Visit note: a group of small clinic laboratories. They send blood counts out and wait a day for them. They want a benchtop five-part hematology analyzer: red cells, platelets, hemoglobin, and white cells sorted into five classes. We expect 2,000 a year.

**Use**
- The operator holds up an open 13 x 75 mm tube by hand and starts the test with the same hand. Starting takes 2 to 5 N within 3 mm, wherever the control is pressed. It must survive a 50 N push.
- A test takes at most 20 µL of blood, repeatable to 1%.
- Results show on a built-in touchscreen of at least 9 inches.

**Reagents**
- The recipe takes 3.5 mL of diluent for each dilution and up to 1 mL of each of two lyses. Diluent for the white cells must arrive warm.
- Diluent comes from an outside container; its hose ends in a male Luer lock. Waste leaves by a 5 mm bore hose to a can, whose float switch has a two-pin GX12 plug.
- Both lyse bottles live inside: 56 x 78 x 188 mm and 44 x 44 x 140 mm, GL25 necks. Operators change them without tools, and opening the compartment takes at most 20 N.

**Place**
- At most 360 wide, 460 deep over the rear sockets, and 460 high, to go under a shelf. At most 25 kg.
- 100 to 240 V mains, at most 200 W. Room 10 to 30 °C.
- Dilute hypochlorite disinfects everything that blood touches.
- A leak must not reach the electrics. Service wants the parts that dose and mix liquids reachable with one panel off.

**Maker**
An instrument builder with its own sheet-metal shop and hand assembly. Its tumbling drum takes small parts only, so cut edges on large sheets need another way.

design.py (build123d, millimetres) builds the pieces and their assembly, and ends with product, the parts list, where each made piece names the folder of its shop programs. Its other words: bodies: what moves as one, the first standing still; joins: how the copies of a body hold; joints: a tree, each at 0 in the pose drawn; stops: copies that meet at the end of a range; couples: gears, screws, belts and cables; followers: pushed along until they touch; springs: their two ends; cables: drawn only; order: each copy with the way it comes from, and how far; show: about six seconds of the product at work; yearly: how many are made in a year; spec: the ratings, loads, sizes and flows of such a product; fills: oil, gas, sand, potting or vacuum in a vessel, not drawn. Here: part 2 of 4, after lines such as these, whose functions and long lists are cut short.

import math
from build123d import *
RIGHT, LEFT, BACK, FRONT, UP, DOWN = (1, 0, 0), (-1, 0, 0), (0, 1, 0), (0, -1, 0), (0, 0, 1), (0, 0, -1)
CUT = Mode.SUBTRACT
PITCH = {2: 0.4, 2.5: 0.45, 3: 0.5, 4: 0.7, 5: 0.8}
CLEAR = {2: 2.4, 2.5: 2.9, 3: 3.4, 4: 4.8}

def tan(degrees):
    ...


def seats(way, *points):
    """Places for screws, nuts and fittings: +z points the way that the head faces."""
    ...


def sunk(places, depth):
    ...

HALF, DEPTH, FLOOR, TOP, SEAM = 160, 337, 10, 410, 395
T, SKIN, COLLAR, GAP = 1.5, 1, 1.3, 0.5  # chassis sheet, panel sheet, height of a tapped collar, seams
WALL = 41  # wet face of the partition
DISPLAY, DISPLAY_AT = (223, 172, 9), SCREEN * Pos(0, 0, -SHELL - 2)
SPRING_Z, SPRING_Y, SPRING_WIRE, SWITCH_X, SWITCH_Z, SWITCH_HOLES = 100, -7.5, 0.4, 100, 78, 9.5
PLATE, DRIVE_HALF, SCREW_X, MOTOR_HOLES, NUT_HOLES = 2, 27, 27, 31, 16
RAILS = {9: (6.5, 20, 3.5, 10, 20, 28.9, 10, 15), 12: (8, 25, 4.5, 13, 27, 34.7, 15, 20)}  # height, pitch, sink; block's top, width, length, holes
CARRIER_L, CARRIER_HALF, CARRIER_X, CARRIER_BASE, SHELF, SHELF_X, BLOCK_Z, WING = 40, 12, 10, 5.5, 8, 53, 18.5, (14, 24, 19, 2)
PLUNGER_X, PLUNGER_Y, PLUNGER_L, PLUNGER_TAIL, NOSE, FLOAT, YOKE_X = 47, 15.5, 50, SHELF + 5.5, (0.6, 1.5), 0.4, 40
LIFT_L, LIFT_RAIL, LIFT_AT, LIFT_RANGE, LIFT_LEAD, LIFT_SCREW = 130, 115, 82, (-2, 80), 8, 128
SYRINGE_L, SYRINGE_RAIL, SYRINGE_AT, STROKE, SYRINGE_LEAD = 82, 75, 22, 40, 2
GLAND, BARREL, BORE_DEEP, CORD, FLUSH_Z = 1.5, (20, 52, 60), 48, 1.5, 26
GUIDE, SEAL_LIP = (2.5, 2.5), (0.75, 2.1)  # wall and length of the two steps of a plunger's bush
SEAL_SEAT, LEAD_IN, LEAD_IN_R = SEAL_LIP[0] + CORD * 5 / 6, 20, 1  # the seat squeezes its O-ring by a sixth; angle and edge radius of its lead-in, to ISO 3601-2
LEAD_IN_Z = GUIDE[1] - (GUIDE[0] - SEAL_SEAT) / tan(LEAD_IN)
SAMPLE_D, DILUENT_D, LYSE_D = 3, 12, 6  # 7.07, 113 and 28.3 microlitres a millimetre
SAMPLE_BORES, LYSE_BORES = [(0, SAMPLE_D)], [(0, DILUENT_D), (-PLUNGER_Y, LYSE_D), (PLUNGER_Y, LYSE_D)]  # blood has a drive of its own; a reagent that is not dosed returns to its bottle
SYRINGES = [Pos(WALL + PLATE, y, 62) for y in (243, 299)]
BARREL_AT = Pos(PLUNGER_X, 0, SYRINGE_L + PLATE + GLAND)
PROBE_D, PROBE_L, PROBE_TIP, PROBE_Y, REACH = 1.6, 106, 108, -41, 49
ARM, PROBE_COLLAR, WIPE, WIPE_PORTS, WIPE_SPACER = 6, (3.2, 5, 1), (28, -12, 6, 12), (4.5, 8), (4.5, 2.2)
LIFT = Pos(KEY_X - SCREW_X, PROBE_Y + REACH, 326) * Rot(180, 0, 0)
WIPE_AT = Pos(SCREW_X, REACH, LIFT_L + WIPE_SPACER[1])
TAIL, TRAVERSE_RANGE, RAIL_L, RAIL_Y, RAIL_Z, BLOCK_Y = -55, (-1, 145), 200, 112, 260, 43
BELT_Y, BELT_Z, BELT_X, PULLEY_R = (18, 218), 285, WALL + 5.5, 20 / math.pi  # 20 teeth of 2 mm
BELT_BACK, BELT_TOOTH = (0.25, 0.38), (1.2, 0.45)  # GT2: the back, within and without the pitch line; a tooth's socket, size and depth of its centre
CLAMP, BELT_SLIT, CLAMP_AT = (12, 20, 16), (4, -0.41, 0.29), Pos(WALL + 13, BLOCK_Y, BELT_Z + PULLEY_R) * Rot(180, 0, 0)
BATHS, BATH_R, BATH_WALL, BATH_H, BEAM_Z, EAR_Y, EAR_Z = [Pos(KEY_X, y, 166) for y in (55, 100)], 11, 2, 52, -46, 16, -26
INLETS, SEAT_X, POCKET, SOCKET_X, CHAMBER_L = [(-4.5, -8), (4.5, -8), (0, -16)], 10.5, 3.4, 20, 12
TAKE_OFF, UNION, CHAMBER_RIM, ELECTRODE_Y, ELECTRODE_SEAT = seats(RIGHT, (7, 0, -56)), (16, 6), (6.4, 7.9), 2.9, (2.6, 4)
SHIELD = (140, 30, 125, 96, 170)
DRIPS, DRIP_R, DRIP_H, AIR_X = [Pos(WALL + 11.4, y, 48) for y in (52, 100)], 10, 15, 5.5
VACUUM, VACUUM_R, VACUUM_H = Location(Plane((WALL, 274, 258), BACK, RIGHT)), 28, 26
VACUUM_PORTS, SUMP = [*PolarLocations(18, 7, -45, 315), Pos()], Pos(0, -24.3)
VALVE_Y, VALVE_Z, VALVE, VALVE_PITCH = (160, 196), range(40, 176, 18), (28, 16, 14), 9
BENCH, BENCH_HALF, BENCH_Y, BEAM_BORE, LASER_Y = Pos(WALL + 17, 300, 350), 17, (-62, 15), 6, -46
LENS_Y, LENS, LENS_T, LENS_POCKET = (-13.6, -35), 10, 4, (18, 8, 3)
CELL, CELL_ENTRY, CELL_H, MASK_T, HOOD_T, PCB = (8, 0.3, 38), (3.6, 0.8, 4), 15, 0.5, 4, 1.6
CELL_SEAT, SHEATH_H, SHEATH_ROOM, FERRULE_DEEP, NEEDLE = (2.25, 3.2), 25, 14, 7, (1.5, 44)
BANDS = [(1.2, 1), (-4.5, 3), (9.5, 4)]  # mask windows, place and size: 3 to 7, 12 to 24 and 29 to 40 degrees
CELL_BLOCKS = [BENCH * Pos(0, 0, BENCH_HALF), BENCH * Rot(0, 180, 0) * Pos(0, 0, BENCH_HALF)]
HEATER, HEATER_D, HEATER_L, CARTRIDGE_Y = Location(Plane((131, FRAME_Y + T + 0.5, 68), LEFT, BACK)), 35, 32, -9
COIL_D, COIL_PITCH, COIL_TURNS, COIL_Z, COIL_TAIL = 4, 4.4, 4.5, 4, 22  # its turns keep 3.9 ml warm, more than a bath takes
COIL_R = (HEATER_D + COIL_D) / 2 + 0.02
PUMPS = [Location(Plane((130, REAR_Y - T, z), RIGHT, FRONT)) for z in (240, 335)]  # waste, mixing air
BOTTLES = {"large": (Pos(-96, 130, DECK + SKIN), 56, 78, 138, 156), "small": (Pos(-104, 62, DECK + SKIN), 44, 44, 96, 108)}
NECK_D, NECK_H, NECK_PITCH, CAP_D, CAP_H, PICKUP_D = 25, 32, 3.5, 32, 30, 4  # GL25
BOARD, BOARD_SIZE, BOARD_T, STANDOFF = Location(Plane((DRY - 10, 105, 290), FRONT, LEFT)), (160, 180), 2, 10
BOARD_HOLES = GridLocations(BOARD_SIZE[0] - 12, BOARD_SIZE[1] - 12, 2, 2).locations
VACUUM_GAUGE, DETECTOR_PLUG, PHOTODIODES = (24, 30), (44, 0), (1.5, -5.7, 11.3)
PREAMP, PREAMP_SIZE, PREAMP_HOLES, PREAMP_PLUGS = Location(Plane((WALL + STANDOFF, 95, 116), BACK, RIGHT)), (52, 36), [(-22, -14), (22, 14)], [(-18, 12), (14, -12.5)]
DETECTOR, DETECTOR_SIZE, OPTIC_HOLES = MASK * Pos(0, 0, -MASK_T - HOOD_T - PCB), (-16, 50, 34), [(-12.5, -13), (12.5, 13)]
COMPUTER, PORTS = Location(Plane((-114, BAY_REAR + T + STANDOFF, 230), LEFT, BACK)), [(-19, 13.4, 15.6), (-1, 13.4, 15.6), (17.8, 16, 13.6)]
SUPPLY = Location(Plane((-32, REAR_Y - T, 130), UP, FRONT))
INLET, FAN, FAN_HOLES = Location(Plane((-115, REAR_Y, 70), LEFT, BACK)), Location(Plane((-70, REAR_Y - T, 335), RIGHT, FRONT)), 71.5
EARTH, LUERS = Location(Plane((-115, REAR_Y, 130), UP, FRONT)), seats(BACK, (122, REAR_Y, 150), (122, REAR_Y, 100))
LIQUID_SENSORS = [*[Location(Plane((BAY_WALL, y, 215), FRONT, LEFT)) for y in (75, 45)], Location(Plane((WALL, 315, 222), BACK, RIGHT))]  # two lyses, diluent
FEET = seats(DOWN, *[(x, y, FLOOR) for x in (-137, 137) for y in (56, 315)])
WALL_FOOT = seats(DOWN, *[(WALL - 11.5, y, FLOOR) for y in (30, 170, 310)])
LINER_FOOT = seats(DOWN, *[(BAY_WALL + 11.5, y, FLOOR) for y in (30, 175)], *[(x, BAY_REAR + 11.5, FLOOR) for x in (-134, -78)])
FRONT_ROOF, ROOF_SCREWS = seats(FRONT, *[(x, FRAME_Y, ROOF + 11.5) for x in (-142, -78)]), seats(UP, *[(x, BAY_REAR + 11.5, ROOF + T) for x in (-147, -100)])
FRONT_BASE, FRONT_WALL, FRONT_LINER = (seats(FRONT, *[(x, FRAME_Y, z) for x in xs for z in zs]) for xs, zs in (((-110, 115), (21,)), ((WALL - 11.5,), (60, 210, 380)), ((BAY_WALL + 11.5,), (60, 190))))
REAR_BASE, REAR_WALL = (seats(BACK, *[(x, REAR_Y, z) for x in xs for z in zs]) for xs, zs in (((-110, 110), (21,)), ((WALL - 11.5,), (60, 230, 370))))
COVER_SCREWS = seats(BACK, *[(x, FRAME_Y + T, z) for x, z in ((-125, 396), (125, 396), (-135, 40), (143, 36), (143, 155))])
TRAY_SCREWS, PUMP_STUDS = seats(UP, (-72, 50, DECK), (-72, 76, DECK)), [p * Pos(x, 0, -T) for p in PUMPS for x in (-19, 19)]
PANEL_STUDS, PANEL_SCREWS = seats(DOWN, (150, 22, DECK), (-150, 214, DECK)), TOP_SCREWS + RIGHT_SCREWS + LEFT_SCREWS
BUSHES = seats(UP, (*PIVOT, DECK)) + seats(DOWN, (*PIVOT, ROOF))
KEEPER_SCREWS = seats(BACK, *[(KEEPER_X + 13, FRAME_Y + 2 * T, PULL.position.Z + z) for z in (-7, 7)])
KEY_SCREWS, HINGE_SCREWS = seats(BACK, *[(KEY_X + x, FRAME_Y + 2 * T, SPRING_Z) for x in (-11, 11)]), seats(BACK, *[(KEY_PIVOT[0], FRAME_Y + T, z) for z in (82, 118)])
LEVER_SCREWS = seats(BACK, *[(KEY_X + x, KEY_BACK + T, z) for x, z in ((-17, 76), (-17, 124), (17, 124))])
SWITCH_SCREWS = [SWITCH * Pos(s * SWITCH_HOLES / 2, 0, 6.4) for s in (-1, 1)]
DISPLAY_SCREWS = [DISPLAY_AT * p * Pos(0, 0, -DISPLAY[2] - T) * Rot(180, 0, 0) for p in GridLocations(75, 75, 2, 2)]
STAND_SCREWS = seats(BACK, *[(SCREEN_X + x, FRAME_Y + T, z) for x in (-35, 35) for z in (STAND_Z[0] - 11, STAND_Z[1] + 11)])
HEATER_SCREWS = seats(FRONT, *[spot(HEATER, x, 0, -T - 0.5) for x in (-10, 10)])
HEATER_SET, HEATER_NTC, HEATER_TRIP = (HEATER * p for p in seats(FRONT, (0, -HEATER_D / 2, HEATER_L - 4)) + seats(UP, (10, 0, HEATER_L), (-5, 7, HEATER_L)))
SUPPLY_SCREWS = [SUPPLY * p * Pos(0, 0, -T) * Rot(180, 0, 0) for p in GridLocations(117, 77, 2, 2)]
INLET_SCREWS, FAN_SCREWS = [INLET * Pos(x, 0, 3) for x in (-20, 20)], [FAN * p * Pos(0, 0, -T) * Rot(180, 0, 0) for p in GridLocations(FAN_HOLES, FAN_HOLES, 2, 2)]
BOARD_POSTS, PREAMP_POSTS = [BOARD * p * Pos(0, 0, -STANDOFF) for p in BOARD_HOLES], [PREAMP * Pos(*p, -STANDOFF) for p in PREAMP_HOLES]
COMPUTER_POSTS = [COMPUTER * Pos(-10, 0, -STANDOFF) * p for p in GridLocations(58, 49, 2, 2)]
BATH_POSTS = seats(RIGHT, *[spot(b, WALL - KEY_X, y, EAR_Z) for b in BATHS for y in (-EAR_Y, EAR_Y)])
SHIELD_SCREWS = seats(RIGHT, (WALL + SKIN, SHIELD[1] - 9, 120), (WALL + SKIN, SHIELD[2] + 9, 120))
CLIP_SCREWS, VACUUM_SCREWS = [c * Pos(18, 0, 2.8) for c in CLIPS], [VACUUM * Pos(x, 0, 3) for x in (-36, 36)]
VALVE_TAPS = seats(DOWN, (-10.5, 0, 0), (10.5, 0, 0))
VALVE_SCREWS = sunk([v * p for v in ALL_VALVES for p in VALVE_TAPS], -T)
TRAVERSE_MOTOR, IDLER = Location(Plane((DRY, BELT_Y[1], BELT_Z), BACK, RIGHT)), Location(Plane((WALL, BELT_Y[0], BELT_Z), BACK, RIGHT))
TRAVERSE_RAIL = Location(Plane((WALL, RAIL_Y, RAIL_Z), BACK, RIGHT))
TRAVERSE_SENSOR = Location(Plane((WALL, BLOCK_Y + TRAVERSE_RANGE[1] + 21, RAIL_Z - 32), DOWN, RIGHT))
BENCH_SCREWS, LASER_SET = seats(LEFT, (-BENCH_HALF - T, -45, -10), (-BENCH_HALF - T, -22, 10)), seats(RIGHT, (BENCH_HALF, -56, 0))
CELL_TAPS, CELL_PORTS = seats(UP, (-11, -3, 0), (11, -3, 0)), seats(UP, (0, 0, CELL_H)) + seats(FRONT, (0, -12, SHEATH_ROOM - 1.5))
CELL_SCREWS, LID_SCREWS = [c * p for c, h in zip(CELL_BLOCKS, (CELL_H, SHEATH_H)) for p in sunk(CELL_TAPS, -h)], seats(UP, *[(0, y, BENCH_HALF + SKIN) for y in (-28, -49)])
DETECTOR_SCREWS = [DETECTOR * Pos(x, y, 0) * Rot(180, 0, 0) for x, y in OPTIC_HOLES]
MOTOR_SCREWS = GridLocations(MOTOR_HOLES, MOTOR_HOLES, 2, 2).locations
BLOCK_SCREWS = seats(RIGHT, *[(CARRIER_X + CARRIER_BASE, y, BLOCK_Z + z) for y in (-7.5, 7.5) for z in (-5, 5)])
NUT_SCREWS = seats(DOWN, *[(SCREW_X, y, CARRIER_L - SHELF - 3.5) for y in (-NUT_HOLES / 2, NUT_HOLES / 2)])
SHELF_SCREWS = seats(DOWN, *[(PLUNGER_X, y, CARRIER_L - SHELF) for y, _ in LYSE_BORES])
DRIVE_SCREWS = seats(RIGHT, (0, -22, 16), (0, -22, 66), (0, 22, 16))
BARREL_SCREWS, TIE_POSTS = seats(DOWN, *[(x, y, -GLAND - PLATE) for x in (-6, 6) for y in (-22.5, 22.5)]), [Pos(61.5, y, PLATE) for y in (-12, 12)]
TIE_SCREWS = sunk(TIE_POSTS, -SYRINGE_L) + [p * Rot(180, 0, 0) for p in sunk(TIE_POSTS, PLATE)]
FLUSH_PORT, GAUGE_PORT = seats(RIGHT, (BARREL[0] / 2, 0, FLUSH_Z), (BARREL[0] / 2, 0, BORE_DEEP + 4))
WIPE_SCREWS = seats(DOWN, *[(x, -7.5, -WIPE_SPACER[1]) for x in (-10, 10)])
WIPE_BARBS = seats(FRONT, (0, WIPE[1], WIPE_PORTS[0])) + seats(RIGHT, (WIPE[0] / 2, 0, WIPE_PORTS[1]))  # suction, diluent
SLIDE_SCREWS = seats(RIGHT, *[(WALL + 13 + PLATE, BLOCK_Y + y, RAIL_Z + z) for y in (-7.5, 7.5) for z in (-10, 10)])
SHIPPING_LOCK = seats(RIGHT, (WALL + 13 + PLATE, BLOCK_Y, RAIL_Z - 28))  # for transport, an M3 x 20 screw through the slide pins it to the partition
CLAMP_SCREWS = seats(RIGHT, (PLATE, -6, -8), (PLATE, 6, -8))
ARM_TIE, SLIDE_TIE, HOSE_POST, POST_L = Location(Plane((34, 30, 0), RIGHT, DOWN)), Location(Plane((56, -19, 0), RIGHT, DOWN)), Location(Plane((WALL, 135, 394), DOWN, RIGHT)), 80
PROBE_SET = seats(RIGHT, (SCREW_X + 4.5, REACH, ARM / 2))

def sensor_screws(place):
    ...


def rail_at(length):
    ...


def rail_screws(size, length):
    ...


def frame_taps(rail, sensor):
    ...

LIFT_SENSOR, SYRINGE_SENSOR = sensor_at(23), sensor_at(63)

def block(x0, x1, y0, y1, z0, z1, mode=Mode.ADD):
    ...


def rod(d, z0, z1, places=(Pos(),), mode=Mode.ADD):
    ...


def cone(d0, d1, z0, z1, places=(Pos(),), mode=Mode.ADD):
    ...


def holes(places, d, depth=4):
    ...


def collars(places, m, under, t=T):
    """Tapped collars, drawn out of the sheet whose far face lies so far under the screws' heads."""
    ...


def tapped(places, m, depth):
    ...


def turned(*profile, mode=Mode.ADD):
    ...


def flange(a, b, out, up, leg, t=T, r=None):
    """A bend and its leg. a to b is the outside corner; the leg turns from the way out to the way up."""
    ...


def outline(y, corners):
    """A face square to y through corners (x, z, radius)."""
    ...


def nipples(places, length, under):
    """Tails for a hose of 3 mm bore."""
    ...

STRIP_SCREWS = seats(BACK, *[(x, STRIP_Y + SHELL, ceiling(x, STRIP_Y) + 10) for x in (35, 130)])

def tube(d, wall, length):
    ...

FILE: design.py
def drive_frame(length, rail, sensor, start, end):
    """The channel of a screw drive: motor at one end, rail along its back."""
    block(-PLATE, 0, -DRIVE_HALF, DRIVE_HALF, 2 * PLATE, length - PLATE)
    flange((-PLATE, -DRIVE_HALF, 0), (-PLATE, DRIVE_HALF, 0), DOWN, RIGHT, start + PLATE, PLATE)
    flange((-PLATE, -DRIVE_HALF, length + PLATE), (-PLATE, DRIVE_HALF, length + PLATE), UP, RIGHT, end + PLATE, PLATE)
    holes([Pos(SCREW_X, 0)], 22.2)
    holes([Pos(SCREW_X, 0) * p for p in MOTOR_SCREWS], CLEAR[3])
    collars(frame_taps(rail, sensor), 3, PLATE, PLATE)


def make_lift_frame():
    with BuildPart() as frame:
        drive_frame(LIFT_L, LIFT_RAIL, LIFT_SENSOR, SCREW_X + 22, SCREW_X + 16)  # the screw ends over the closed flange, which keeps its grease from the baths
        block(SCREW_X + 22, SLIDE_TIE.position.X + 10, -DRIVE_HALF, 16 - DRIVE_HALF, 0, PLATE)
        collars([SLIDE_TIE], 3, PLATE, PLATE)
        block(-PLATE, 0, TAIL, -DRIVE_HALF, 10, 104)  # its far corner is the shutter for the traverse's home sensor
        block(SCREW_X - 16, SCREW_X + 16, DRIVE_HALF, REACH + 7, LIFT_L, LIFT_L + PLATE)
        holes([LIFT.inverse() * p for p in SLIDE_SCREWS + SHIPPING_LOCK + [CLAMP_AT * p for p in CLAMP_SCREWS]], CLEAR[3])
        holes([WIPE_AT * p for p in WIPE_SCREWS], WIPE_SPACER[0] + 1)  # the wipe block floats 0.5 each way on its spacers
        holes([WIPE_AT], 7)
    return frame.part


def make_syringe_frame():
    with BuildPart() as frame:
        drive_frame(SYRINGE_L, SYRINGE_RAIL, SYRINGE_SENSOR, *[TIE_POSTS[0].position.X + 5] * 2)  # two posts close the channel against the thrust
        holes(DRIVE_SCREWS + TIE_SCREWS + [BARREL_AT * p for p in BARREL_SCREWS], CLEAR[3])
        holes([Pos(SCREW_X, 0, SYRINGE_L)], 12)
        for y, d in LYSE_BORES:
            holes([Pos(PLUNGER_X, y, SYRINGE_L)], d + 2)
    return frame.part


def make_carrier():
    with BuildPart() as carrier:
        block(CARRIER_X, CARRIER_X + CARRIER_BASE, -CARRIER_HALF, CARRIER_HALF, 0, CARRIER_L)
        block(CARRIER_X, SHELF_X, -CARRIER_HALF, CARRIER_HALF, CARRIER_L - SHELF, CARRIER_L)
        block(YOKE_X, SHELF_X, -WING[2], WING[2], CARRIER_L - SHELF, CARRIER_L)
        block(CARRIER_X, CARRIER_X + WING[3], CARRIER_HALF, WING[2], *WING[:2])  # shutter for the home sensor
        holes(BLOCK_SCREWS, CLEAR[3], 6)
        holes(SHELF_SCREWS, 3 + 2 * FLOAT, SHELF)  # a plunger follows its bush sideways; a wave washer keeps it on the shelf
        holes(sunk(NUT_SCREWS, 3.5), 3, SHELF)
        holes([Pos(SCREW_X, 0, CARRIER_L)], 10.4, SHELF)
    return carrier.part


ARM_OUTLINE = [(42, -WING[2], 2), (53, -WING[2], 2), (53, 14, 4), (SCREW_X + 4.5, 40, 6), (SCREW_X + 4.5, REACH + 3.5, 1), (SCREW_X - 2.5, REACH + 3.5, 1), (SCREW_X - 2.5, 34, 4), (42, 14, 6)]


def make_probe_arm():
    with BuildPart() as arm:
        extrude(Rot(-90, 0, 0) * outline(0, ARM_OUTLINE), ARM, dir=UP)
        rod(3, 0, ARM, [Pos(PLUNGER_X, 0), Pos(PLUNGER_X, -PLUNGER_Y), Pos(ARM_TIE.position)], CUT)
        rod(PROBE_COLLAR[0], 0, ARM, [Pos(SCREW_X, REACH)], CUT)
        rod(2, -4.5, 0, PROBE_SET, CUT)
    return arm.part


def port(places, reach):
    """An M5 port for a hose barb, and its passage."""
    tapped(places, 5, 5)
    rod(1.5, -reach, 0, places, CUT)


def make_wipe_block():
    w, y0, y1, h = WIPE
    with BuildPart() as wipe:
        block(-w / 2, w / 2, y0, y1, 0, h)
        rod(PROBE_D + 0.1, 0, h, mode=CUT)  # a close land on top, so that the suction draws its air up through the mouth and nothing drips
        rod(PROBE_D + 1, WIPE_PORTS[0] - 1, h, mode=CUT)
        port(WIPE_BARBS[:1], -y0)
        port(WIPE_BARBS[1:], w / 2)
        tapped(sunk(WIPE_SCREWS, WIPE_SPACER[1]), 3, 6.5)
    return wipe.part


def make_belt_clamp():
    with BuildPart() as clamp:
        block(-CLAMP[0], 0, -CLAMP[1] / 2, CLAMP[1] / 2, 4 - CLAMP[2], 4)
        block(-CLAMP[0], -BELT_SLIT[0], -CLAMP[1], CLAMP[1], *BELT_SLIT[1:], CUT)
        tapped(sunk(CLAMP_SCREWS, PLATE), 3, 7)
        rod(BELT_TOOTH[0], BELT_SLIT[0] - 1, CLAMP[0], seats(LEFT, *[(0, y, BELT_TOOTH[1]) for y in range(-8, 9, 2)]), CUT)  # nine teeth lock in these; the slit passes only the belt's back
    return clamp.part


def seal_pocket(d):
    """The O-ring drops free through the bush's seat, and the lead-in closes it into its own."""
    wide, narrow, deep = d / 2 + GUIDE[0], d / 2 + SEAL_SEAT, GUIDE[1] + SEAL_LIP[1]
    with BuildPart() as pocket:
        revolve(outline(0, [(0, 0, 0), (wide, 0, 0), (wide, LEAD_IN_Z, 0), (narrow, GUIDE[1], LEAD_IN_R), (narrow, deep, 0), (0, deep, 0)]), Axis.Z)
    return pocket.part


def syringe_block(bores, side_port):
    x, y, h = BARREL
    with BuildPart() as barrel:
        block(-x / 2, x / 2, -y / 2, y / 2, 0, h)
        for across, d in bores:
            at = [Pos(0, across)]
            add(at[0] * seal_pocket(d), mode=CUT)
            rod(d + min(0.9, d / 5), 0, BORE_DEEP if d > 4 else FLUSH_Z - 4, at, CUT)
            rod(5 - PITCH[5], BORE_DEEP - 1 if d > 4 else FLUSH_Z - 5, h, at, CUT)
            tapped(sunk(at, -h), 5, 5)
        port([side_port], x / 2)
        tapped(sunk(BARREL_SCREWS, GLAND + PLATE), 3, 8)
    return barrel.part


def make_sample_block():
    return syringe_block(SAMPLE_BORES, FLUSH_PORT)


def make_lyse_block():
    return syringe_block(LYSE_BORES, GAUGE_PORT)


def plunger_bush(d):
    """The gland clamps its rim, which guides the plunger, into the lead-in; an O-ring, at rest, closes its thin lip."""
    lip, tip, squeeze = d + 2 * SEAL_LIP[0], GUIDE[1] + SEAL_LIP[1] - 0.05, SEAL_LIP[0] + CORD - SEAL_SEAT
    with BuildPart() as bush:
        cone(d + 2 * (SEAL_SEAT + GUIDE[1] * tan(LEAD_IN)), d + 2 * SEAL_SEAT, 0, GUIDE[1])
        rod(d + 2 * GUIDE[0] - 0.04, 0, GUIDE[1], mode=Mode.INTERSECT)
        rod(lip, 0, tip - squeeze / tan(LEAD_IN))
        cone(lip, lip - 2 * squeeze, tip - squeeze / tan(LEAD_IN), tip)  # enters the seated O-ring without cutting it
        rod(d, 0, GUIDE[1] + SEAL_LIP[1], mode=CUT)
    return bush.part


def make_sample_bush():
    return plunger_bush(SAMPLE_D)


def make_diluent_bush():
    return plunger_bush(DILUENT_D)


def make_lyse_bush():
    return plunger_bush(LYSE_D)


def gland(bores):
    with BuildPart() as plate:
        with BuildSketch():
            RectangleRounded(*BARREL[:2], 2)
        extrude(amount=-GLAND)
        holes(BARREL_SCREWS, CLEAR[3])
        for y, d in bores:
            holes([Pos(0, y)], d + 1)
    return plate.part


def make_sample_gland():
    return gland(SAMPLE_BORES)


def make_lyse_gland():
    return gland(LYSE_BORES)


def plunger(d):  # its tail is threaded M3; on the thinnest a nut is the shoulder
    with BuildPart() as piece:
        turned((0, -PLUNGER_TAIL), (1.1, -PLUNGER_TAIL), (1.5, 0.4 - PLUNGER_TAIL), *[(1.5, 0), (d / 2, 0)] * (d > 3),
               (d / 2, PLUNGER_L - NOSE[1]), (d / 2 - NOSE[0], PLUNGER_L), (0, PLUNGER_L))
    return piece.part


def make_diluent_plunger():
    return plunger(DILUENT_D)


def make_lyse_plunger():
    return plunger(LYSE_D)


def make_sample_plunger():
    return plunger(SAMPLE_D)


# Baths, chambers and fittings
BATH_ROOM = [(BATH_R - BATH_WALL + 0.4, 0), (BATH_R - BATH_WALL - 0.6, -BATH_H), (0.9, -BATH_H - 11)]
BATH_SIDES = seats(RIGHT, (0, 0, BEAM_Z)) + seats(LEFT, (0, 0, BEAM_Z))


def bath_cup(inlets):
    turned((0, 0), (BATH_R, 0), (BATH_R, -BATH_H - 0.8), (1.9, -BATH_H - 14), (1.75, -BATH_H - 24), (0, -BATH_H - 24))
    with BuildSketch(Plane.YZ.offset(-2)) as ears:
        with Locations((0, EAR_Z)):
            SlotOverall(2 * EAR_Y + 9, 9)
    extrude(ears.sketch, 3)
    holes(seats(RIGHT, (0, -EAR_Y, EAR_Z), (0, EAR_Y, EAR_Z)), CLEAR[3])
    nipples(seats(RIGHT, *[(BATH_R - 1.6, y, z) for y, z in inlets]), 8, 4)


def bath_core():
    with BuildPart() as room:
        turned((0, 0), *BATH_ROOM, (0, BATH_ROOM[-1][1]))
    return room.part


def bath_room():
    add(bath_core(), mode=CUT)
    cone(1.4, 1.1, -BATH_H - 24, -BATH_H - 10, mode=CUT)


def make_white_bath():
    """With sockets for the hemoglobin lamp and its photodiode, and a take-off for the flow cell."""
    with BuildPart() as bath:
        bath_cup(INLETS)
        nipples(TAKE_OFF, 10, 3)
        cone(8.8, 8.4, 5, SOCKET_X - 1, BATH_SIDES)
        cone(5.06, 5.24, BATH_R + 0.1, SOCKET_X, BATH_SIDES, CUT)
        bath_room()
    return bath.part


def make_red_bath():
    """With the aperture's socket, threaded M16 x 1 outside, and a boss for the front electrode and its seal."""
    with BuildPart() as bath:
        bath_cup(INLETS[2:])
        cone(UNION[0] + 0.3, UNION[0], 2, SOCKET_X - UNION[1], BATH_SIDES[:1])
        rod(UNION[0], SOCKET_X - UNION[1], SOCKET_X, BATH_SIDES[:1])
        cone(5.8, 5.4, 5, BATH_R + 3, BATH_SIDES[1:])
        for d, start in ((5.8, 0), (10.15, SEAT_X), (11.95, SEAT_X + POCKET)):  # the last step stops the rear chamber at a fifth of squeeze
            cone(d, d + (SOCKET_X - start) / 40, start, SOCKET_X, BATH_SIDES[:1], CUT)
        rod(1.05, 0, SOCKET_X, BATH_SIDES[1:], CUT)
        holes(sunk(BATH_SIDES[1:], -BATH_R - 3), *ELECTRODE_SEAT)
        bath_room()
    return bath.part


CHAMBER, CHAMBER_PORTS = BATHS[1] * Location(Plane((SEAT_X + POCKET, 0, BEAM_Z), UP, RIGHT)), [Pos(x, -1.3, CHAMBER_L) for x in (-2.6, 2.6)]
CHAMBER_BOSS = Pos(0, ELECTRODE_Y, CHAMBER_L + 3.5)


def make_rear_chamber():
    """It presses the aperture between its seals, and pulls straight out with its hoses on."""
    low, high = CHAMBER_RIM
    with BuildPart() as cap:
        turned((3.7, 0), (5.6, 0), (5.85, 0.4), (5.92, low), (7.2, low), (7.2, high), (5.9, high), (5.85, CHAMBER_L), (0, CHAMBER_L), (0, CHAMBER_L - 2), (3.55, CHAMBER_L - 2))
        nipples(CHAMBER_PORTS, 6, 3)
        cone(4.7, 4.6, -3.5, 0, [CHAMBER_BOSS])
        holes([CHAMBER_BOSS], *ELECTRODE_SEAT)
        holes([CHAMBER_BOSS], 1.05, 6)
    return cap.part


def make_chamber_nut():
    """A ribbed union nut, M16 x 1; z = 0 bears on the chamber's rim."""
    r, deep = UNION[0] / 2, UNION[1] + 1
    with BuildPart() as nut:
        turned((r, -deep), (r + 2, -deep), (r + 1.85, 1.8), (6.15, 1.8), (6.1, 0), (r, 0))
        cone(1.6, 1.3, -deep, 1, PolarLocations(r + 1.8, 12).locations)
    return nut.part


def make_bath_shield():
    x, y0, y1, z0, z1 = SHIELD
    with BuildPart() as shield:
        block(WALL + 2, x - 2, y0 + 2, y1 - 2, z1 - SKIN, z1)
        flange((x, y0 + 2, z1), (x, y1 - 2, z1), RIGHT, DOWN, z1 - z0, SKIN)
        for y, s in ((y0, -1), (y1, 1)):
            flange((WALL + 2, y, z1), (x - 2, y, z1), (0, s, 0), DOWN, z1 - z0, SKIN)
            flange((WALL, y - s * SKIN, z0), (WALL, y - s * SKIN, z1 - 10), LEFT, (0, s, 0), 15, SKIN)
        holes([b * Pos(0, 0, 4) for b in BATHS], 12)
        holes(SHIELD_SCREWS, CLEAR[3])
    return shield.part


def make_drip_cup():
    """Welded to its lid, it makes an air gap in a drain."""
    with BuildPart() as cup:
        turned((DRIP_R - 1.5, 0), (DRIP_R, 0), (DRIP_R, DRIP_H - 2), (2, DRIP_H), (0, DRIP_H), (0, DRIP_H - 1.5), (2, DRIP_H - 1.5), (DRIP_R - 1.65, DRIP_H - 3.2))
        nipples([Pos(0, 0, DRIP_H)], 6, 2)
    return cup.part


def make_drip_lid():
    """Air from the second tail bubbles up through the bath's drain and mixes it."""
    with BuildPart() as lid:
        add(make_drip_cup())
        nipples([Pos(AIR_X, 0, DRIP_H - 1.2)], 7.2, 2)
    return lid.part


def make_vacuum_cup():
    with BuildPart() as cup:
        cone(2 * VACUUM_R, 2 * VACUUM_R - 1, 0, VACUUM_H)
        fillet(cup.edges().group_by(Axis.Z)[-1], 4)
        cone(2 * VACUUM_R - 5, 2 * VACUUM_R - 6, 0, VACUUM_H - 2.5, mode=CUT)
        fillet([e for e in cup.edges().filter_by(GeomType.CIRCLE) if abs(e.center().Z - VACUUM_H + 2.5) < 0.01], 1.5)
        nipples(sunk(VACUUM_PORTS, -VACUUM_H), 7, 3)
        nipples(sunk([SUMP], 1 - VACUUM_H), 8, 3.5)  # the pump draws from the lowest point
    return cup.part


def make_vacuum_lid():
    with BuildPart() as lid:
        with BuildSketch():
            Circle(VACUUM_R + 1)
            SlotOverall(82, 10)
        extrude(amount=3)
        turned((VACUUM_R - 4.4, 3), (VACUUM_R - 2.6, 3), (VACUUM_R - 2.7, 5), (VACUUM_R - 4.3, 5))
        holes([VACUUM.inverse() * p for p in VACUUM_SCREWS], CLEAR[3])
    return lid.part


def barb_tail(z):
    return [(1.5, z), (1.5, z + 4), (1.85, z + 4), (1.3, z + 8), (0, z + 8)]


def bulkhead(*front):
    """M8 x 1 through the panel, in which two flats key it."""
    hexagon(11, 3)
    turned(*front, (4, 0), (4, -7), *[(r, -z) for r, z in barb_tail(7)])
    for s in (-1, 1):
        block(-5, 5, s * 3.3, s * 5, -7, 0, CUT)
    rod(2, -16, 16, mode=CUT)


def make_luer_port():
    """Female Luer lock to ISO 80369-7: 4.29 at the mouth, a 6% taper 9 deep."""
    with BuildPart() as luer:
        rod(7.8, 9.9, 11)
        block(-5, 5, -1.6, 1.6, 9, 11, Mode.INTERSECT)
        bulkhead((0, 11), (3.3, 11), (3.3, 0))
        cone(4.29 - 0.06 * 9, 4.29, 2, 11, mode=CUT)
    return luer.part


def make_waste_port():
    """A barb for a hose of 5 mm bore, which the diluent's Luer plug doesn't fit."""
    with BuildPart() as union:
        bulkhead((0, 11), (2.3, 11), (3, 7), (2.5, 7), (2.5, 0))
    return union.part


def make_heater_block():
    with BuildPart() as heater:
        rod(HEATER_D, 0, HEATER_L)
        holes([Pos(0, CARTRIDGE_Y, HEATER_L)], 6, 22)
        rod(3, -HEATER_D / 2 - CARTRIDGE_Y, 0, [HEATER.inverse() * HEATER_SET], CUT)
        tapped([HEATER.inverse() * p for p in (HEATER_NTC, HEATER_TRIP, *sunk(HEATER_SCREWS, T + 0.5))], 3, 7)
    return heater.part


COIL = Helix(COIL_PITCH, COIL_PITCH * COIL_TURNS, COIL_R, (0, 0, COIL_Z))
COIL_ENDS = [Plane(COIL @ k, z_dir=FRONT).offset(COIL_TAIL) for k in (0, 1)]


def make_heater_tube():  # bedded on the block in heat-conducting epoxy
    with BuildPart() as coil:
        for end in COIL_ENDS[::-1]:
            with BuildSketch(end.offset(-COIL_TAIL)) as section:
                Circle(COIL_D / 2)
                Circle(COIL_D / 2 - 0.5, mode=CUT)
            extrude(amount=COIL_TAIL)
        sweep(section.sketch, COIL, is_frenet=True)
    return coil.part


# Optics
def make_optical_bench():
    h, (y0, y1), axis = BENCH_HALF, BENCH_Y, seats(BACK, (0, 0, 0))
    with BuildPart() as bench:
        block(-h, h, y0, y1, -h, h)
        for d, a, b in ((12.1, y0, LASER_Y), (BEAM_BORE, LASER_Y, 5), (25, 5, y1)):
            rod(d, a, b, axis, CUT)
        Box(CELL[0] + 0.05, CELL[0] + 0.05, 2 * h, mode=CUT)  # holds the cell square to the beam
        with BuildSketch(Plane.XY.offset(h)):  # a lens stands on its edge against its pocket's end; the far one is slid across until the beam meets the stream, and cemented
            with Locations(*[(0, y - LENS_POCKET[1] / 2) for y in LENS_Y]):
                RectangleRounded(*LENS_POCKET)
        extrude(amount=-h - LENS / 2, mode=CUT)
        tapped(sunk(LID_SCREWS, SKIN), 3, 6)
        rod(3, -h, 0, LASER_SET, CUT)
        tapped(sunk(BENCH_SCREWS, T), 3, 6)
        tapped([BENCH.inverse() * c * p for c in CELL_BLOCKS for p in CELL_TAPS], 3, 6)
        tapped([BENCH.inverse() * p for p in sunk(DETECTOR_SCREWS, PCB + HOOD_T + MASK_T)], 3, 7)
    return bench.part


def make_optics_lid():
    with BuildPart() as lid:
        block(-13, 13, LASER_Y - 8, LENS_Y[0] + 1.2, BENCH_HALF, BENCH_HALF + SKIN)
        fillet(lid.edges().filter_by(Axis.Z), 2)
        holes(LID_SCREWS, CLEAR[3])
    return lid.part


def make_flow_cell():
    """Its tapered entry draws sheath and sample up into the channel."""
    mouth, throat, deep = CELL_ENTRY
    with BuildPart() as cell:
        Box(CELL[0], CELL[0], CELL[2])
        Box(CELL[1], CELL[1], CELL[2], mode=CUT)
        turned(*[(r, z - CELL[2] / 2) for r, z in ((0, 0), (mouth / 2, 0), (throat / 2, (mouth - throat) / 2), (throat / 2, deep), (0, deep + 0.3 * throat))], mode=CUT)
    return cell.part


def cell_head(high):
    """A socket centres it on the cell's corners; the O-ring in its floor is squeezed by a fifth."""
    block(-15, 15, -12, 8, 0, high)
    rod(round(CELL[0] * math.sqrt(2) + 0.1, 1), 0, CELL_SEAT[0], mode=CUT)
    rod(7, 0, CELL_SEAT[1], mode=CUT)
    rod(CLEAR[3], 0, high, CELL_TAPS, CUT)


def make_cell_block():
    """Above the cell, it leads the stream to waste."""
    with BuildPart() as head:
        cell_head(CELL_H)
        port(CELL_PORTS[:1], CELL_H)
    return head.part


def make_sheath_block():
    """Below the cell, it wraps sheath round the needle, which a pilot bore centres; M6 flat-bottom port."""
    with BuildPart() as head:
        cell_head(SHEATH_H)
        rod(CELL_ENTRY[0], 0, SHEATH_ROOM, mode=CUT)
        for d, deep in ((PROBE_D + 0.05, SHEATH_H), (5, FERRULE_DEEP), (6, FERRULE_DEEP - 1.5)):
            holes([Pos(0, 0, SHEATH_H)], d, deep)
        port(CELL_PORTS[1:], 12)
    return head.part


def make_sample_needle():
    return tube(PROBE_D, 0.5, NEEDLE[1])


def optic_plate(t, windows):
    with BuildPart() as plate:
        with BuildSketch():
            RectangleRounded(-2 * DETECTOR_SIZE[0], DETECTOR_SIZE[2], 1)
        extrude(amount=-t)
        holes([Pos(*p) for p in OPTIC_HOLES], CLEAR[3], t)
        for x, d in windows:
            holes([Pos(x, 0)], d, t)
    return plate.part


def make_scatter_mask():
    return optic_plate(MASK_T, BANDS)


def make_detector_hood():
    return optic_plate(HOOD_T, [(PHOTODIODES[0], 26)])


def make_detector_board():
    with BuildPart() as board:
        block(*DETECTOR_SIZE[:2], -DETECTOR_SIZE[2] / 2, DETECTOR_SIZE[2] / 2, 0, PCB)
        holes([Pos(*p) for p in OPTIC_HOLES], 3.2)
    return board.part


def make_aperture_board():
    with BuildPart() as board:
        with BuildSketch():
            Rectangle(*PREAMP_SIZE)
        extrude(amount=PCB)
        holes([Pos(*p) for p in PREAMP_HOLES], 3.2)
    return board.part


def make_control_board():
    with BuildPart() as board:
        with BuildSketch():
            Rectangle(*BOARD_SIZE)
        extrude(amount=BOARD_T)
        holes(BOARD_HOLES, 3.2)
    return board.part


# Bought parts
def make_screw(m, length, kind="ISO7380"):
    heads = {"ISO7380": [(0.95, 0), (0.95, 0.08), (0.8, 0.3), (0.45, 0.55)], "ISO4762": [(0.95, 0), (0.95, 1)], "TAPPING": [(0.96, 0), (0.96, 0.45), (0.5, 0.8)],
             "ISO10642": [(0.5, -0.62), (1.12, 0)], "ISO4026": [(0.5, 0)]}
    head = [(r * m, z * m) for r, z in heads[kind]]
    with BuildPart() as screw:
        turned((0, -length), (m / 2, -length), *[(m / 2, 0)] * (head[0][0] > m / 2), *head, (0, head[-1][1]))
        with BuildSketch(Plane.XY.offset(head[-1][1])):
            RegularPolygon(m * (0.25 if kind == "ISO4026" else 0.32), 6, major_radius=False)
        extrude(amount=-0.35 * m, mode=CUT)
    return screw.part


def hexagon(flats, high, turn=0):
    with BuildSketch() as section:
        RegularPolygon(flats / 2, 6, major_radius=False, rotation=turn)
    extrude(section.sketch, high)


def make_nut(m, flats, high):
    with BuildPart() as nut:
        hexagon(flats, high)
        rod(m, 0, high, mode=CUT)
    return nut.part


def make_lock_nut(m, flats, high):
    with BuildPart() as nut:
        hexagon(flats, 0.8 * m)
        cone(0.94 * flats, 0.8 * flats, 0.8 * m, high)
        rod(m, 0, high, mode=CUT)
    return nut.part


def make_standoff(high, m=3, flats=5.5):
    with BuildPart() as post:
        hexagon(flats, high, 30)
        rod(m, -6, 0)
        rod(m, high - 6, high, mode=CUT)
    return post.part


def make_tie_post():
    high = SYRINGE_L - PLATE
    with BuildPart() as post:
        hexagon(5.5, high)
        rod(3, -8, 8, [Pos(), Pos(0, 0, high)], CUT)
    return post.part


def make_insert():  # drawn at the size of its hole: the knurl, which melts into the boss, is left off
    with BuildPart() as insert:
        rod(5, -6, 0)
        rod(4, -6, 0, mode=CUT)
    return insert.part


def make_pin(d, length):
    with BuildPart() as pin:
        rod(d, 0, length)
    return pin.part


def make_o_ring(bore, cord):
    with BuildPart() as ring:
        Torus((bore + cord) / 2, cord / 2)
    return ring.part


def make_hose_barb():  # the seal under its shoulder is left out
    with BuildPart() as barb:
        hexagon(7, 3)
        turned((0, -3.8), (2.1, -3.8), (2.5, -3.4), (2.5, 0), *barb_tail(3))
        rod(1.7, -4, 12, mode=CUT)
    return barb.part


def make_foot():
    with BuildPart() as foot:
        turned((2.15, 0), (10, 0), (8.6, 9), (7.6, FLOOR), (4.5, FLOOR), (4.5, 2.8), (2.15, 2.8))
    return foot.part


def make_grommet():
    with BuildPart() as grommet:
        turned((7.5, 2), (12, 2), (12, 0), (10, 0), (10, -T), (11.2, -T), (10, -T - 2.5), (7.5, -T - 2.5))
    return grommet.part


def make_cable_anchor():
    with BuildPart() as anchor:
        block(-4, 10, -4, 4, 0, 2)
        block(4, 10, -4, 4, 2, 4.5)
        block(4, 10, -1.6, 1.6, 2, 3.3, CUT)
        holes([Pos()], CLEAR[3])
    return anchor.part


def make_liquid_sensor():
    with BuildPart() as sensor:
        block(-12.5, 12.5, -5, 5, 0, 3)
        block(-5.5, 5.5, -5, 5, 0, 11)
        rod(4.5, -5, 5, seats(BACK, (0, 0, 7.5)), CUT)
        block(-1.8, 1.8, -5, 5, 7.5, 11, CUT)
        holes(sensor_screws(Pos()), 3.2)
    return sensor.part


def make_pressure_sensor():
    with BuildPart() as sensor:
        hexagon(12, 5)
        turned((0, -3.8), (2.1, -3.8), (2.5, -3.4), (2.5, 0), (5.5, 0), (5.5, 20), (0, 20))
        rod(1.7, -4, 2, mode=CUT)
    return sensor.part


def make_gauge_filter():
    with BuildPart() as capsule:
        rod(2 * DRIP_R, -7, 7)
        nipples(seats(UP, (0, 0, 7)) + seats(DOWN, (0, 0, -7)), 7, 2)
    return capsule.part


def make_needle_fitting():
    with BuildPart() as fitting:
        turned((PROBE_D / 2, 0), (2.35, 0), (2.35, 2), (3, 2), (3, 9), (4.5, 9), (4.5, 17), (PROBE_D / 2, 17))
    return fitting.part


TEE_PORTS = seats(LEFT, (0, 0, 2)) + seats(BACK, (0, 0, 2))


def make_needle_tee():
    with BuildPart() as tee:
        block(-4, 4, -4, 4, -7, 6)
        rod(PROBE_D, 0, 11, TEE_PORTS)
        rod(PROBE_D, -7, 0, mode=CUT)
        rod(0.9, 0, 2.6, mode=CUT)
        rod(0.8, 0, 11, TEE_PORTS, CUT)
    return tee.part


def make_float_socket():
    """GX12, two pins."""
    with BuildPart() as socket:
        turned((0, -6), (5.5, -6), (5.5, -2), (7.5, -2), (7.5, 0), (6, 0), (6, 9.5), (4.6, 9.5), (4.6, 1), (0, 1))
        rod(1, -10, 8, [Pos(x, 0) for x in (-2.7, 2.7)])
    return socket.part


def make_p_clip():
    with BuildPart() as clip:
        with BuildSketch(Plane.XZ):
            with Locations((0, 11.4)):
                Circle(11.4)
            Rectangle(24, 2.8, align=Align.MIN)
            with Locations((0, 11.4)):
                Circle(DRIP_R, mode=CUT)
        extrude(amount=6, both=True)
        holes([Pos(18, 0, 2)], 5.3)
    return clip.part


def rail_section(size, play):
    w, h = size / 2 + play, RAILS[size][0]
    half = [(w, 0), (w, 0.45 * h), (w - 0.8, 0.58 * h), (w - 0.8, 0.68 * h), (w, 0.8 * h), (w, h + play)]
    with BuildSketch(Plane.YZ) as section:
        Polygon(*half, *[(-y, z) for y, z in half[::-1]], align=None)
    return section.sketch


def make_rail(size, length):
    with BuildPart() as rail:
        extrude(rail_section(size, 0), length / 2, both=True)
        rod(6, 0, 5, rail_screws(size, length), CUT)
        holes(rail_screws(size, length), 3.5)
    return rail.part


def make_rail_block(size):
    top, w, length, along, across = RAILS[size][3:]
    with BuildPart() as slider:
        block(-length / 2, length / 2, -w / 2, w / 2, size / 3 - 1, top)
        extrude(rail_section(size, 0.06), length, both=True, mode=CUT)
        rod(3, top - 3.5, top, GridLocations(along, across, 2, 2).locations, CUT)
    return slider.part


def make_stepper(shaft):
    with BuildPart() as motor:
        block(-21.15, 21.15, -21.15, 21.15, -34, 0)
        chamfer(motor.edges().filter_by(Axis.Z), 4.5)
        rod(22, 0, 2)
        block(21, 26, -8, 8, -32, -26)  # socket for the leads
        rod(shaft + 0.1, -7, 2, mode=CUT)
        rod(3, -4.5, 0, MOTOR_SCREWS, CUT)
    return motor.part


def make_motor_shaft(d, length):
    with BuildPart() as shaft:
        rod(d, -6.9, length)
        if d == 5:
            block(2, 3, -3, 3, length - 15, length, CUT)
    return shaft.part


def make_lead_nut():
    with BuildPart() as nut:
        turned((4, -5), (5.1, -5), (5.1, -3.5), (11, -3.5), (11, 0), (5.1, 0), (5.1, 10), (4, 10))
        holes(PolarLocations(NUT_HOLES / 2, 4).locations, 3.5)
    return nut.part


def make_pulley(bore, hub):
    r = PULLEY_R - BELT_BACK[0]  # the pulley is drawn smooth over its 20 teeth, and the belt as its back alone
    with BuildPart() as pulley:
        turned((bore / 2, 0), (8, 0), (8, 1), (r, 1), (r, 8), (8, 8), (8, 9 + hub), (bore / 2, 9 + hub))
        if hub:
            rod(3, 0, 8, seats(RIGHT, (0, 0, 12.5)), CUT)
    return pulley.part


def make_belt():
    with BuildPart() as belt:
        with BuildSketch():
            SlotCenterToCenter(BELT_Y[1] - BELT_Y[0], 2 * (PULLEY_R + BELT_BACK[1]))
            SlotCenterToCenter(BELT_Y[1] - BELT_Y[0], 2 * (PULLEY_R - BELT_BACK[0]), mode=CUT)
        extrude(amount=3, both=True)
    return belt.part


def make_home_sensor():
    with BuildPart() as sensor:
        block(-12.5, 12.5, -3.5, 3.5, 0, 3)
        block(-3.5, 3.5, -6, 7, 0, 20)
        block(-4, 4, -6, 2, 8.5, 16.5, CUT)
        holes(sensor_screws(Pos()), 3.2)
    return sensor.part


def make_microswitch():
    with BuildPart() as case:
        block(-9.9, 9.9, -7.3, 2.9, 0, 6.4)
        for x in (-8, 0.8, 8):
            block(x - 0.25, x + 0.25, 2.9, 9.3, 1.6, 4.8)
        rod(2.35, 0, 6.4, GridLocations(SWITCH_HOLES, 1, 2, 1).locations, CUT)
        rod(2.1, 5.1, 8, seats(FRONT, (-2.5, 0, 3.2)), CUT)
    return case.part


def make_valve(ports):
    with BuildPart() as valve:
        block(-VALVE[0] / 2, VALVE[0] / 2, -VALVE[1] / 2, VALVE[1] / 2, 0, VALVE[2])
        block(-7, 7, -7, 7, -26, 0)
        rod(3, -8, 0, VALVE_TAPS, CUT)
        nipples([Pos(k * VALVE_PITCH, 0, VALVE[2]) for k in ports], 10, 2)
    return valve.part

def make_pump():
    with BuildPart() as pump:
        block(-24, 24, -15, 15, 0, 4)  # rubber foot
        block(-14, 14, -32, 12, 4, 36)
        rod(27, 12, 55, seats(BACK, (0, 0, 20)))
        nipples([Pos(x, -22, 36) for x in (-7, 7)], 9, 2)
        rod(4.3, 0, T + 4, [PUMPS[0].inverse() * p for p in PUMP_STUDS[:2]], CUT)
    return pump.part


def make_stud_sensor(flats, high):
    with BuildPart() as sensor:
        hexagon(flats, high)
        rod(3, -5, 0)
    return sensor.part


def make_led():
    with BuildPart() as led:
        turned((0, 0), (2.9, 0), (2.9, 1), (2.5, 1), (2.5, 6.1), (1.8, 7.8), (0, 8.6))
        block(-1.5, 1.5, -0.25, 0.25, -4, 0)
    return led.part


def make_lens(focal_length):
    r = 0.517 * focal_length
    with BuildPart() as lens:
        block(-LENS / 2, LENS / 2, -LENS / 2, LENS / 2, 0, LENS_T)
        rod(2 * r, -7, 7, seats(RIGHT, (0, 0, LENS_T - r)), Mode.INTERSECT)
    return lens.part


def make_display():
    with BuildPart() as display:
        block(-DISPLAY[0] / 2, DISPLAY[0] / 2, -DISPLAY[1] / 2, DISPLAY[1] / 2, -DISPLAY[2], 0)
        block(-10, 10, -4, 4, -DISPLAY[2] - 4, -DISPLAY[2])
        rod(3, -T - 5.5, 0, [DISPLAY_AT.inverse() * p for p in DISPLAY_SCREWS], CUT)
    return display.part


def make_computer():
    with BuildPart() as computer:
        block(-42.5, 42.5, -28, 28, 0, PCB)
        block(-22, -6, -6, 10, PCB, 8)
        block(-34, 14, -27, -22, PCB, 10)
        for y, w, h in PORTS:
            block(26, 44.5, y - w / 2, y + w / 2, PCB, PCB + h)
            for z, high in ((1, 5.2), (9.4, 5.2)) if w < 15 else ((2, 9),):
                block(35, 44.5, y - 6.2, y + 6.2, PCB + z, PCB + z + high, CUT)
        holes([COMPUTER.inverse() * p * Pos(0, 0, STANDOFF) for p in COMPUTER_POSTS], 2.7)
    return computer.part


TERMINALS = [Pos(71, 9.5 * k - 40.75, 17) for k in range(7)]  # live, neutral, earth, two minus, two plus


def make_supply():
    with BuildPart() as supply:
        block(-79.5, 62.5, -48.5, 48.5, 0, 30)
        block(62.5, 79.5, -48.5, 48.5, 0, 1.5)
        block(62.5, 77.5, -46.25, 21.75, 0, 17)
        rod(6.6, 0, 2.5, TERMINALS)
        rod(5, 29, 30, [Pos(-8.5, 0) * p for p in GridLocations(12, 12, 10, 7)], CUT)
        rod(3, -T - 3, 0, [SUPPLY.inverse() * p for p in SUPPLY_SCREWS], CUT)
    return supply.part


def make_inlet():
    """IEC 60320 C14, with fuse drawer and switch."""
    pins = [(-7, -15.5), (7, -15.5), (0, -11.5)]
    with BuildPart() as inlet:
        with BuildSketch():
            RectangleRounded(31, 51.5, 2)
            SlotOverall(50, 10)
        extrude(amount=3)
        block(-13.55, 13.55, -23.55, 23.55, -24, 0)
        with BuildSketch(Plane.XY.offset(3)):
            Polygon((-12.3, -21.8), (12.3, -21.8), (12.3, -10.2), (7.3, -5.2), (-7.3, -5.2), (-12.3, -10.2), align=None)
        extrude(amount=-16.5, mode=CUT)
        for x, y in pins:
            block(x - 1, x + 1, y - 2, y + 2, -14, 1.5)
        for x, y in (pins[2], (-4, 14), (4, 14)):
            block(x - 0.4, x + 0.4, y - 2.4, y + 2.4, -32, -24)
        block(-9.6, 9.6, 7.5, 20.5, -6, 3, CUT)
        block(-12, 12, -3.7, 4.3, 2.5, 3, CUT)
        with Locations(*[INLET.inverse() * p for p in INLET_SCREWS]):
            CounterSinkHole(1.7, 3.36, counter_sink_angle=90)
    return inlet.part


def make_rocker():
    with BuildPart() as rocker:
        with BuildSketch(Plane.XZ):
            Polygon((-8.8, 3.2), (0, 1.8), (8.8, 3.2), (8.2, -3), (-8.2, -3), align=None)
        extrude(amount=6.4, both=True)
    return rocker.part


def make_fan_frame():
    with BuildPart() as frame:
        with BuildSketch():
            RectangleRounded(80, 80, 3.5)
            Circle(38.2, mode=CUT)
        extrude(amount=25)
        rod(35, 0, 3)
        rod(3, 3, 15)
        with PolarLocations(0, 2, angular_range=180):
            Box(78, 4, 3, align=(Align.CENTER, Align.CENTER, Align.MIN))
        rod(4.3, 0, 25, GridLocations(FAN_HOLES, FAN_HOLES, 2, 2).locations, CUT)
    return frame.part


def make_fan_rotor():
    with BuildPart() as rotor:
        rod(35, 3.1, 24)
        with Locations(*[p * Pos(0, 0, 14) * Rot(45, 0, 0) for p in PolarLocations(25, 7)]):
            Box(22, 22, 1.2)
        rod(3.06, 3, 15.1, mode=CUT)
    return rotor.part


def make_earth_tag():
    with BuildPart() as tag:
        rod(8, 0, 0.75)
        block(0, 7, -1.4, 1.4, 0, 0.75)
        rod(4.3, 6.2, 17, seats(RIGHT, (0, 0, 2.15)))
        holes([Pos()], 4.3)
    return tag.part


# Where the copies stand
CARRIERS = [LIFT * Pos(0, 0, LIFT_AT), *[s * Pos(0, 0, SYRINGE_AT) for s in SYRINGES]]
DRIVES, BARRELS = [LIFT, *SYRINGES], [s * BARREL_AT for s in SYRINGES]
MOTORS = [d * Pos(SCREW_X, 0) for d in DRIVES]
BORES = [(k, y) for k, bores in enumerate((SAMPLE_BORES, LYSE_BORES)) for y, _ in bores]
PLUNGERS = [CARRIERS[k + 1] * Pos(PLUNGER_X, y, CARRIER_L) for k, y in BORES]
PLUNGER_TAILS = [p * Rot(180, 0, 0) for p in sunk(PLUNGERS, SHELF)]
GUIDES = [BARRELS[k] * Pos(0, y) for k, y in BORES]
SEALS, OUTLETS = sunk(GUIDES, -GUIDE[1] - SEAL_LIP[1] / 2), sunk(GUIDES, -BARREL[2])
SENSORS = [LIFT * LIFT_SENSOR, *[s * SYRINGE_SENSOR for s in SYRINGES], TRAVERSE_SENSOR]
DRIVE_RAILS = [d * rail_at(n) for d, n in zip(DRIVES, (LIFT_RAIL, SYRINGE_RAIL, SYRINGE_RAIL))]
BARBS = [*[LIFT * WIPE_AT * p for p in WIPE_BARBS], *OUTLETS[:2], BARRELS[0] * FLUSH_PORT, *OUTLETS[2:], *[c * p for c, p in zip(CELL_BLOCKS, CELL_PORTS)]]
WIPE_SEATS, TEE = [LIFT * WIPE_AT * p for p in WIPE_SCREWS], CELL_BLOCKS[1] * Pos(0, 0, sum(NEEDLE))
ACRYLIC_SEATS = sunk(BATH_POSTS, -43) + VACUUM_SCREWS + CELL_SCREWS  # these screws bear on nylon washers, at 0.15 N m
CAPS = [at * Pos(0, 0, neck + NECK_H) for at, *_, neck in BOTTLES.values()]
NEAR_LENS, FAR_LENS, LASER = (BENCH * Pos(0, y, 0) * Rot(90, 0, 0) for y in (*LENS_Y, LASER_Y - 1))
PULLEY, ARM_AT = TRAVERSE_MOTOR * Pos(0, 0, T + 1), CARRIERS[0] * Pos(0, 0, CARRIER_L)
ANCHORS = [ARM_AT * ARM_TIE, LIFT * SLIDE_TIE, HOSE_POST * Pos(0, 0, POST_L)]  # hoses and leads that travel are tied at both ends of each loop
PHOTOMETER = [BATHS[0] * p * Pos(0, 0, SOCKET_X) * Rot(180, 0, 0) for p in BATH_SIDES]
EARTH_TAGS = [EARTH * Pos(0, 0, T + 4.45 * k) * Rot(0, 0, 180 - 180 * k) for k in (0, 1)]  # the inlet's lies lowest, under a nut of its own
ELECTRODE_SEALS = sunk([BATHS[1] * BATH_SIDES[1] * Pos(0, 0, BATH_R + 3), CHAMBER * CHAMBER_BOSS], ELECTRODE_SEAT[1])
ELECTRODES = sunk(ELECTRODE_SEALS, 7)
SCREWS = {  # thread, length, places, and the standard if not a button head
    "Foot screw": (4, 6, sunk(FEET, -2.8)),
    "Floor screw": (4, 6, WALL_FOOT + LINER_FOOT),
    "Front screw": (4, 6, FRONT_BASE + FRONT_WALL + FRONT_LINER + FRONT_ROOF),
    "Roof screw": (4, 6, ROOF_SCREWS),
    "Rear screw": (4, 6, REAR_BASE + REAR_WALL),
    "Panel screw": (4, 6, sunk(PANEL_SCREWS, -0.5)),
    "Cover screw": (4, 8, COVER_SCREWS),
    "Strip screw": (2.5, 8, STRIP_SCREWS, "TAPPING"),
    "Lever screw": (2.5, 8, LEVER_SCREWS, "TAPPING"),
    "Stand screw": (4, 6, STAND_SCREWS),
    "Tray screw": (4, 5, TRAY_SCREWS),
    "Pivot screw, thread lock": (4, 8, [p * Rot(180, 0, 0) * Pos(0, 0, T) for p in BUSHES]),
    "Clip screw": (4, 6, CLIP_SCREWS),
    "Fan screw": (4, 35, FAN_SCREWS),
    "Inlet screw": (3, 8, INLET_SCREWS, "ISO10642"),
    "Supply screw": (3, 4, SUPPLY_SCREWS),
    "Display screw": (3, 6, DISPLAY_SCREWS),
    "Bracket screw": (3, 5, KEY_SCREWS + KEEPER_SCREWS + HINGE_SCREWS),
    "Switch screw": (2, 10, SWITCH_SCREWS, "ISO4762"),
    "Heater screw": (3, 8, HEATER_SCREWS),
    "Board screw": (3, 6, sunk(BOARD_POSTS, -STANDOFF - BOARD_T) + sunk(PREAMP_POSTS, -STANDOFF - PCB)),
    "Computer screw": (2.5, 6, sunk(COMPUTER_POSTS, -STANDOFF - PCB)),
    "Traverse rail screw": (3, 8, [TRAVERSE_RAIL * p for p in rail_screws(12, RAIL_L)]),
    "Rail screw": (3, 6, [at * p for at, n in zip(DRIVE_RAILS, (LIFT_RAIL, SYRINGE_RAIL, SYRINGE_RAIL)) for p in rail_screws(9, n)]),
    "Sensor screw": (3, 6, [p for s in SENSORS + LIQUID_SENSORS for p in sensor_screws(s)]),
    "Motor screw, thread lock": (3, 5, [m * Pos(0, 0, t) * p for m, t in zip((*MOTORS, TRAVERSE_MOTOR), (PLATE, PLATE, PLATE, T)) for p in MOTOR_SCREWS]),
    "Carrier screw": (3, 8, [c * p for c in CARRIERS for p in BLOCK_SCREWS]),
    "Nut screw, thread lock": (3, 10, [c * p for c in CARRIERS for p in NUT_SCREWS]),
    "Shelf screw, thread lock": (3, 12, [CARRIERS[0] * p for p in SHELF_SCREWS[:2]]),
    "Post screw": (3, 8, [s * p for s in SYRINGES for p in TIE_SCREWS]),
    "Anchor screw": (3, 6, sunk(ANCHORS, -2)),
    "Barrel screw": (3, 10, [b * p for b in BARRELS for p in BARREL_SCREWS]),
    "Drive screw": (3, 6, [s * p for s in SYRINGES for p in DRIVE_SCREWS]),
    "Slide screw": (3, 5, SLIDE_SCREWS),
    "Clamp screw": (3, 8, [CLAMP_AT * p for p in CLAMP_SCREWS]),
    "Wipe screw": (3, 8, sunk(WIPE_SEATS, -0.5)),
    "Idler screw, thread lock": (3, 14, [IDLER * Pos(0, 0, 10.2)]),
    "Bath screw": (3, 8, sunk(ACRYLIC_SEATS[:4], -0.5)),
    "Shield screw": (3, 6, SHIELD_SCREWS),
    "Chamber screw": (3, 8, sunk(VACUUM_SCREWS, -0.5)),
    "Valve screw": (3, 8, VALVE_SCREWS),
    "Bench screw": (3, 6, [BENCH * p for p in BENCH_SCREWS]),
    "Cell screw": (3, 20, sunk(CELL_SCREWS[:2], -0.5)),
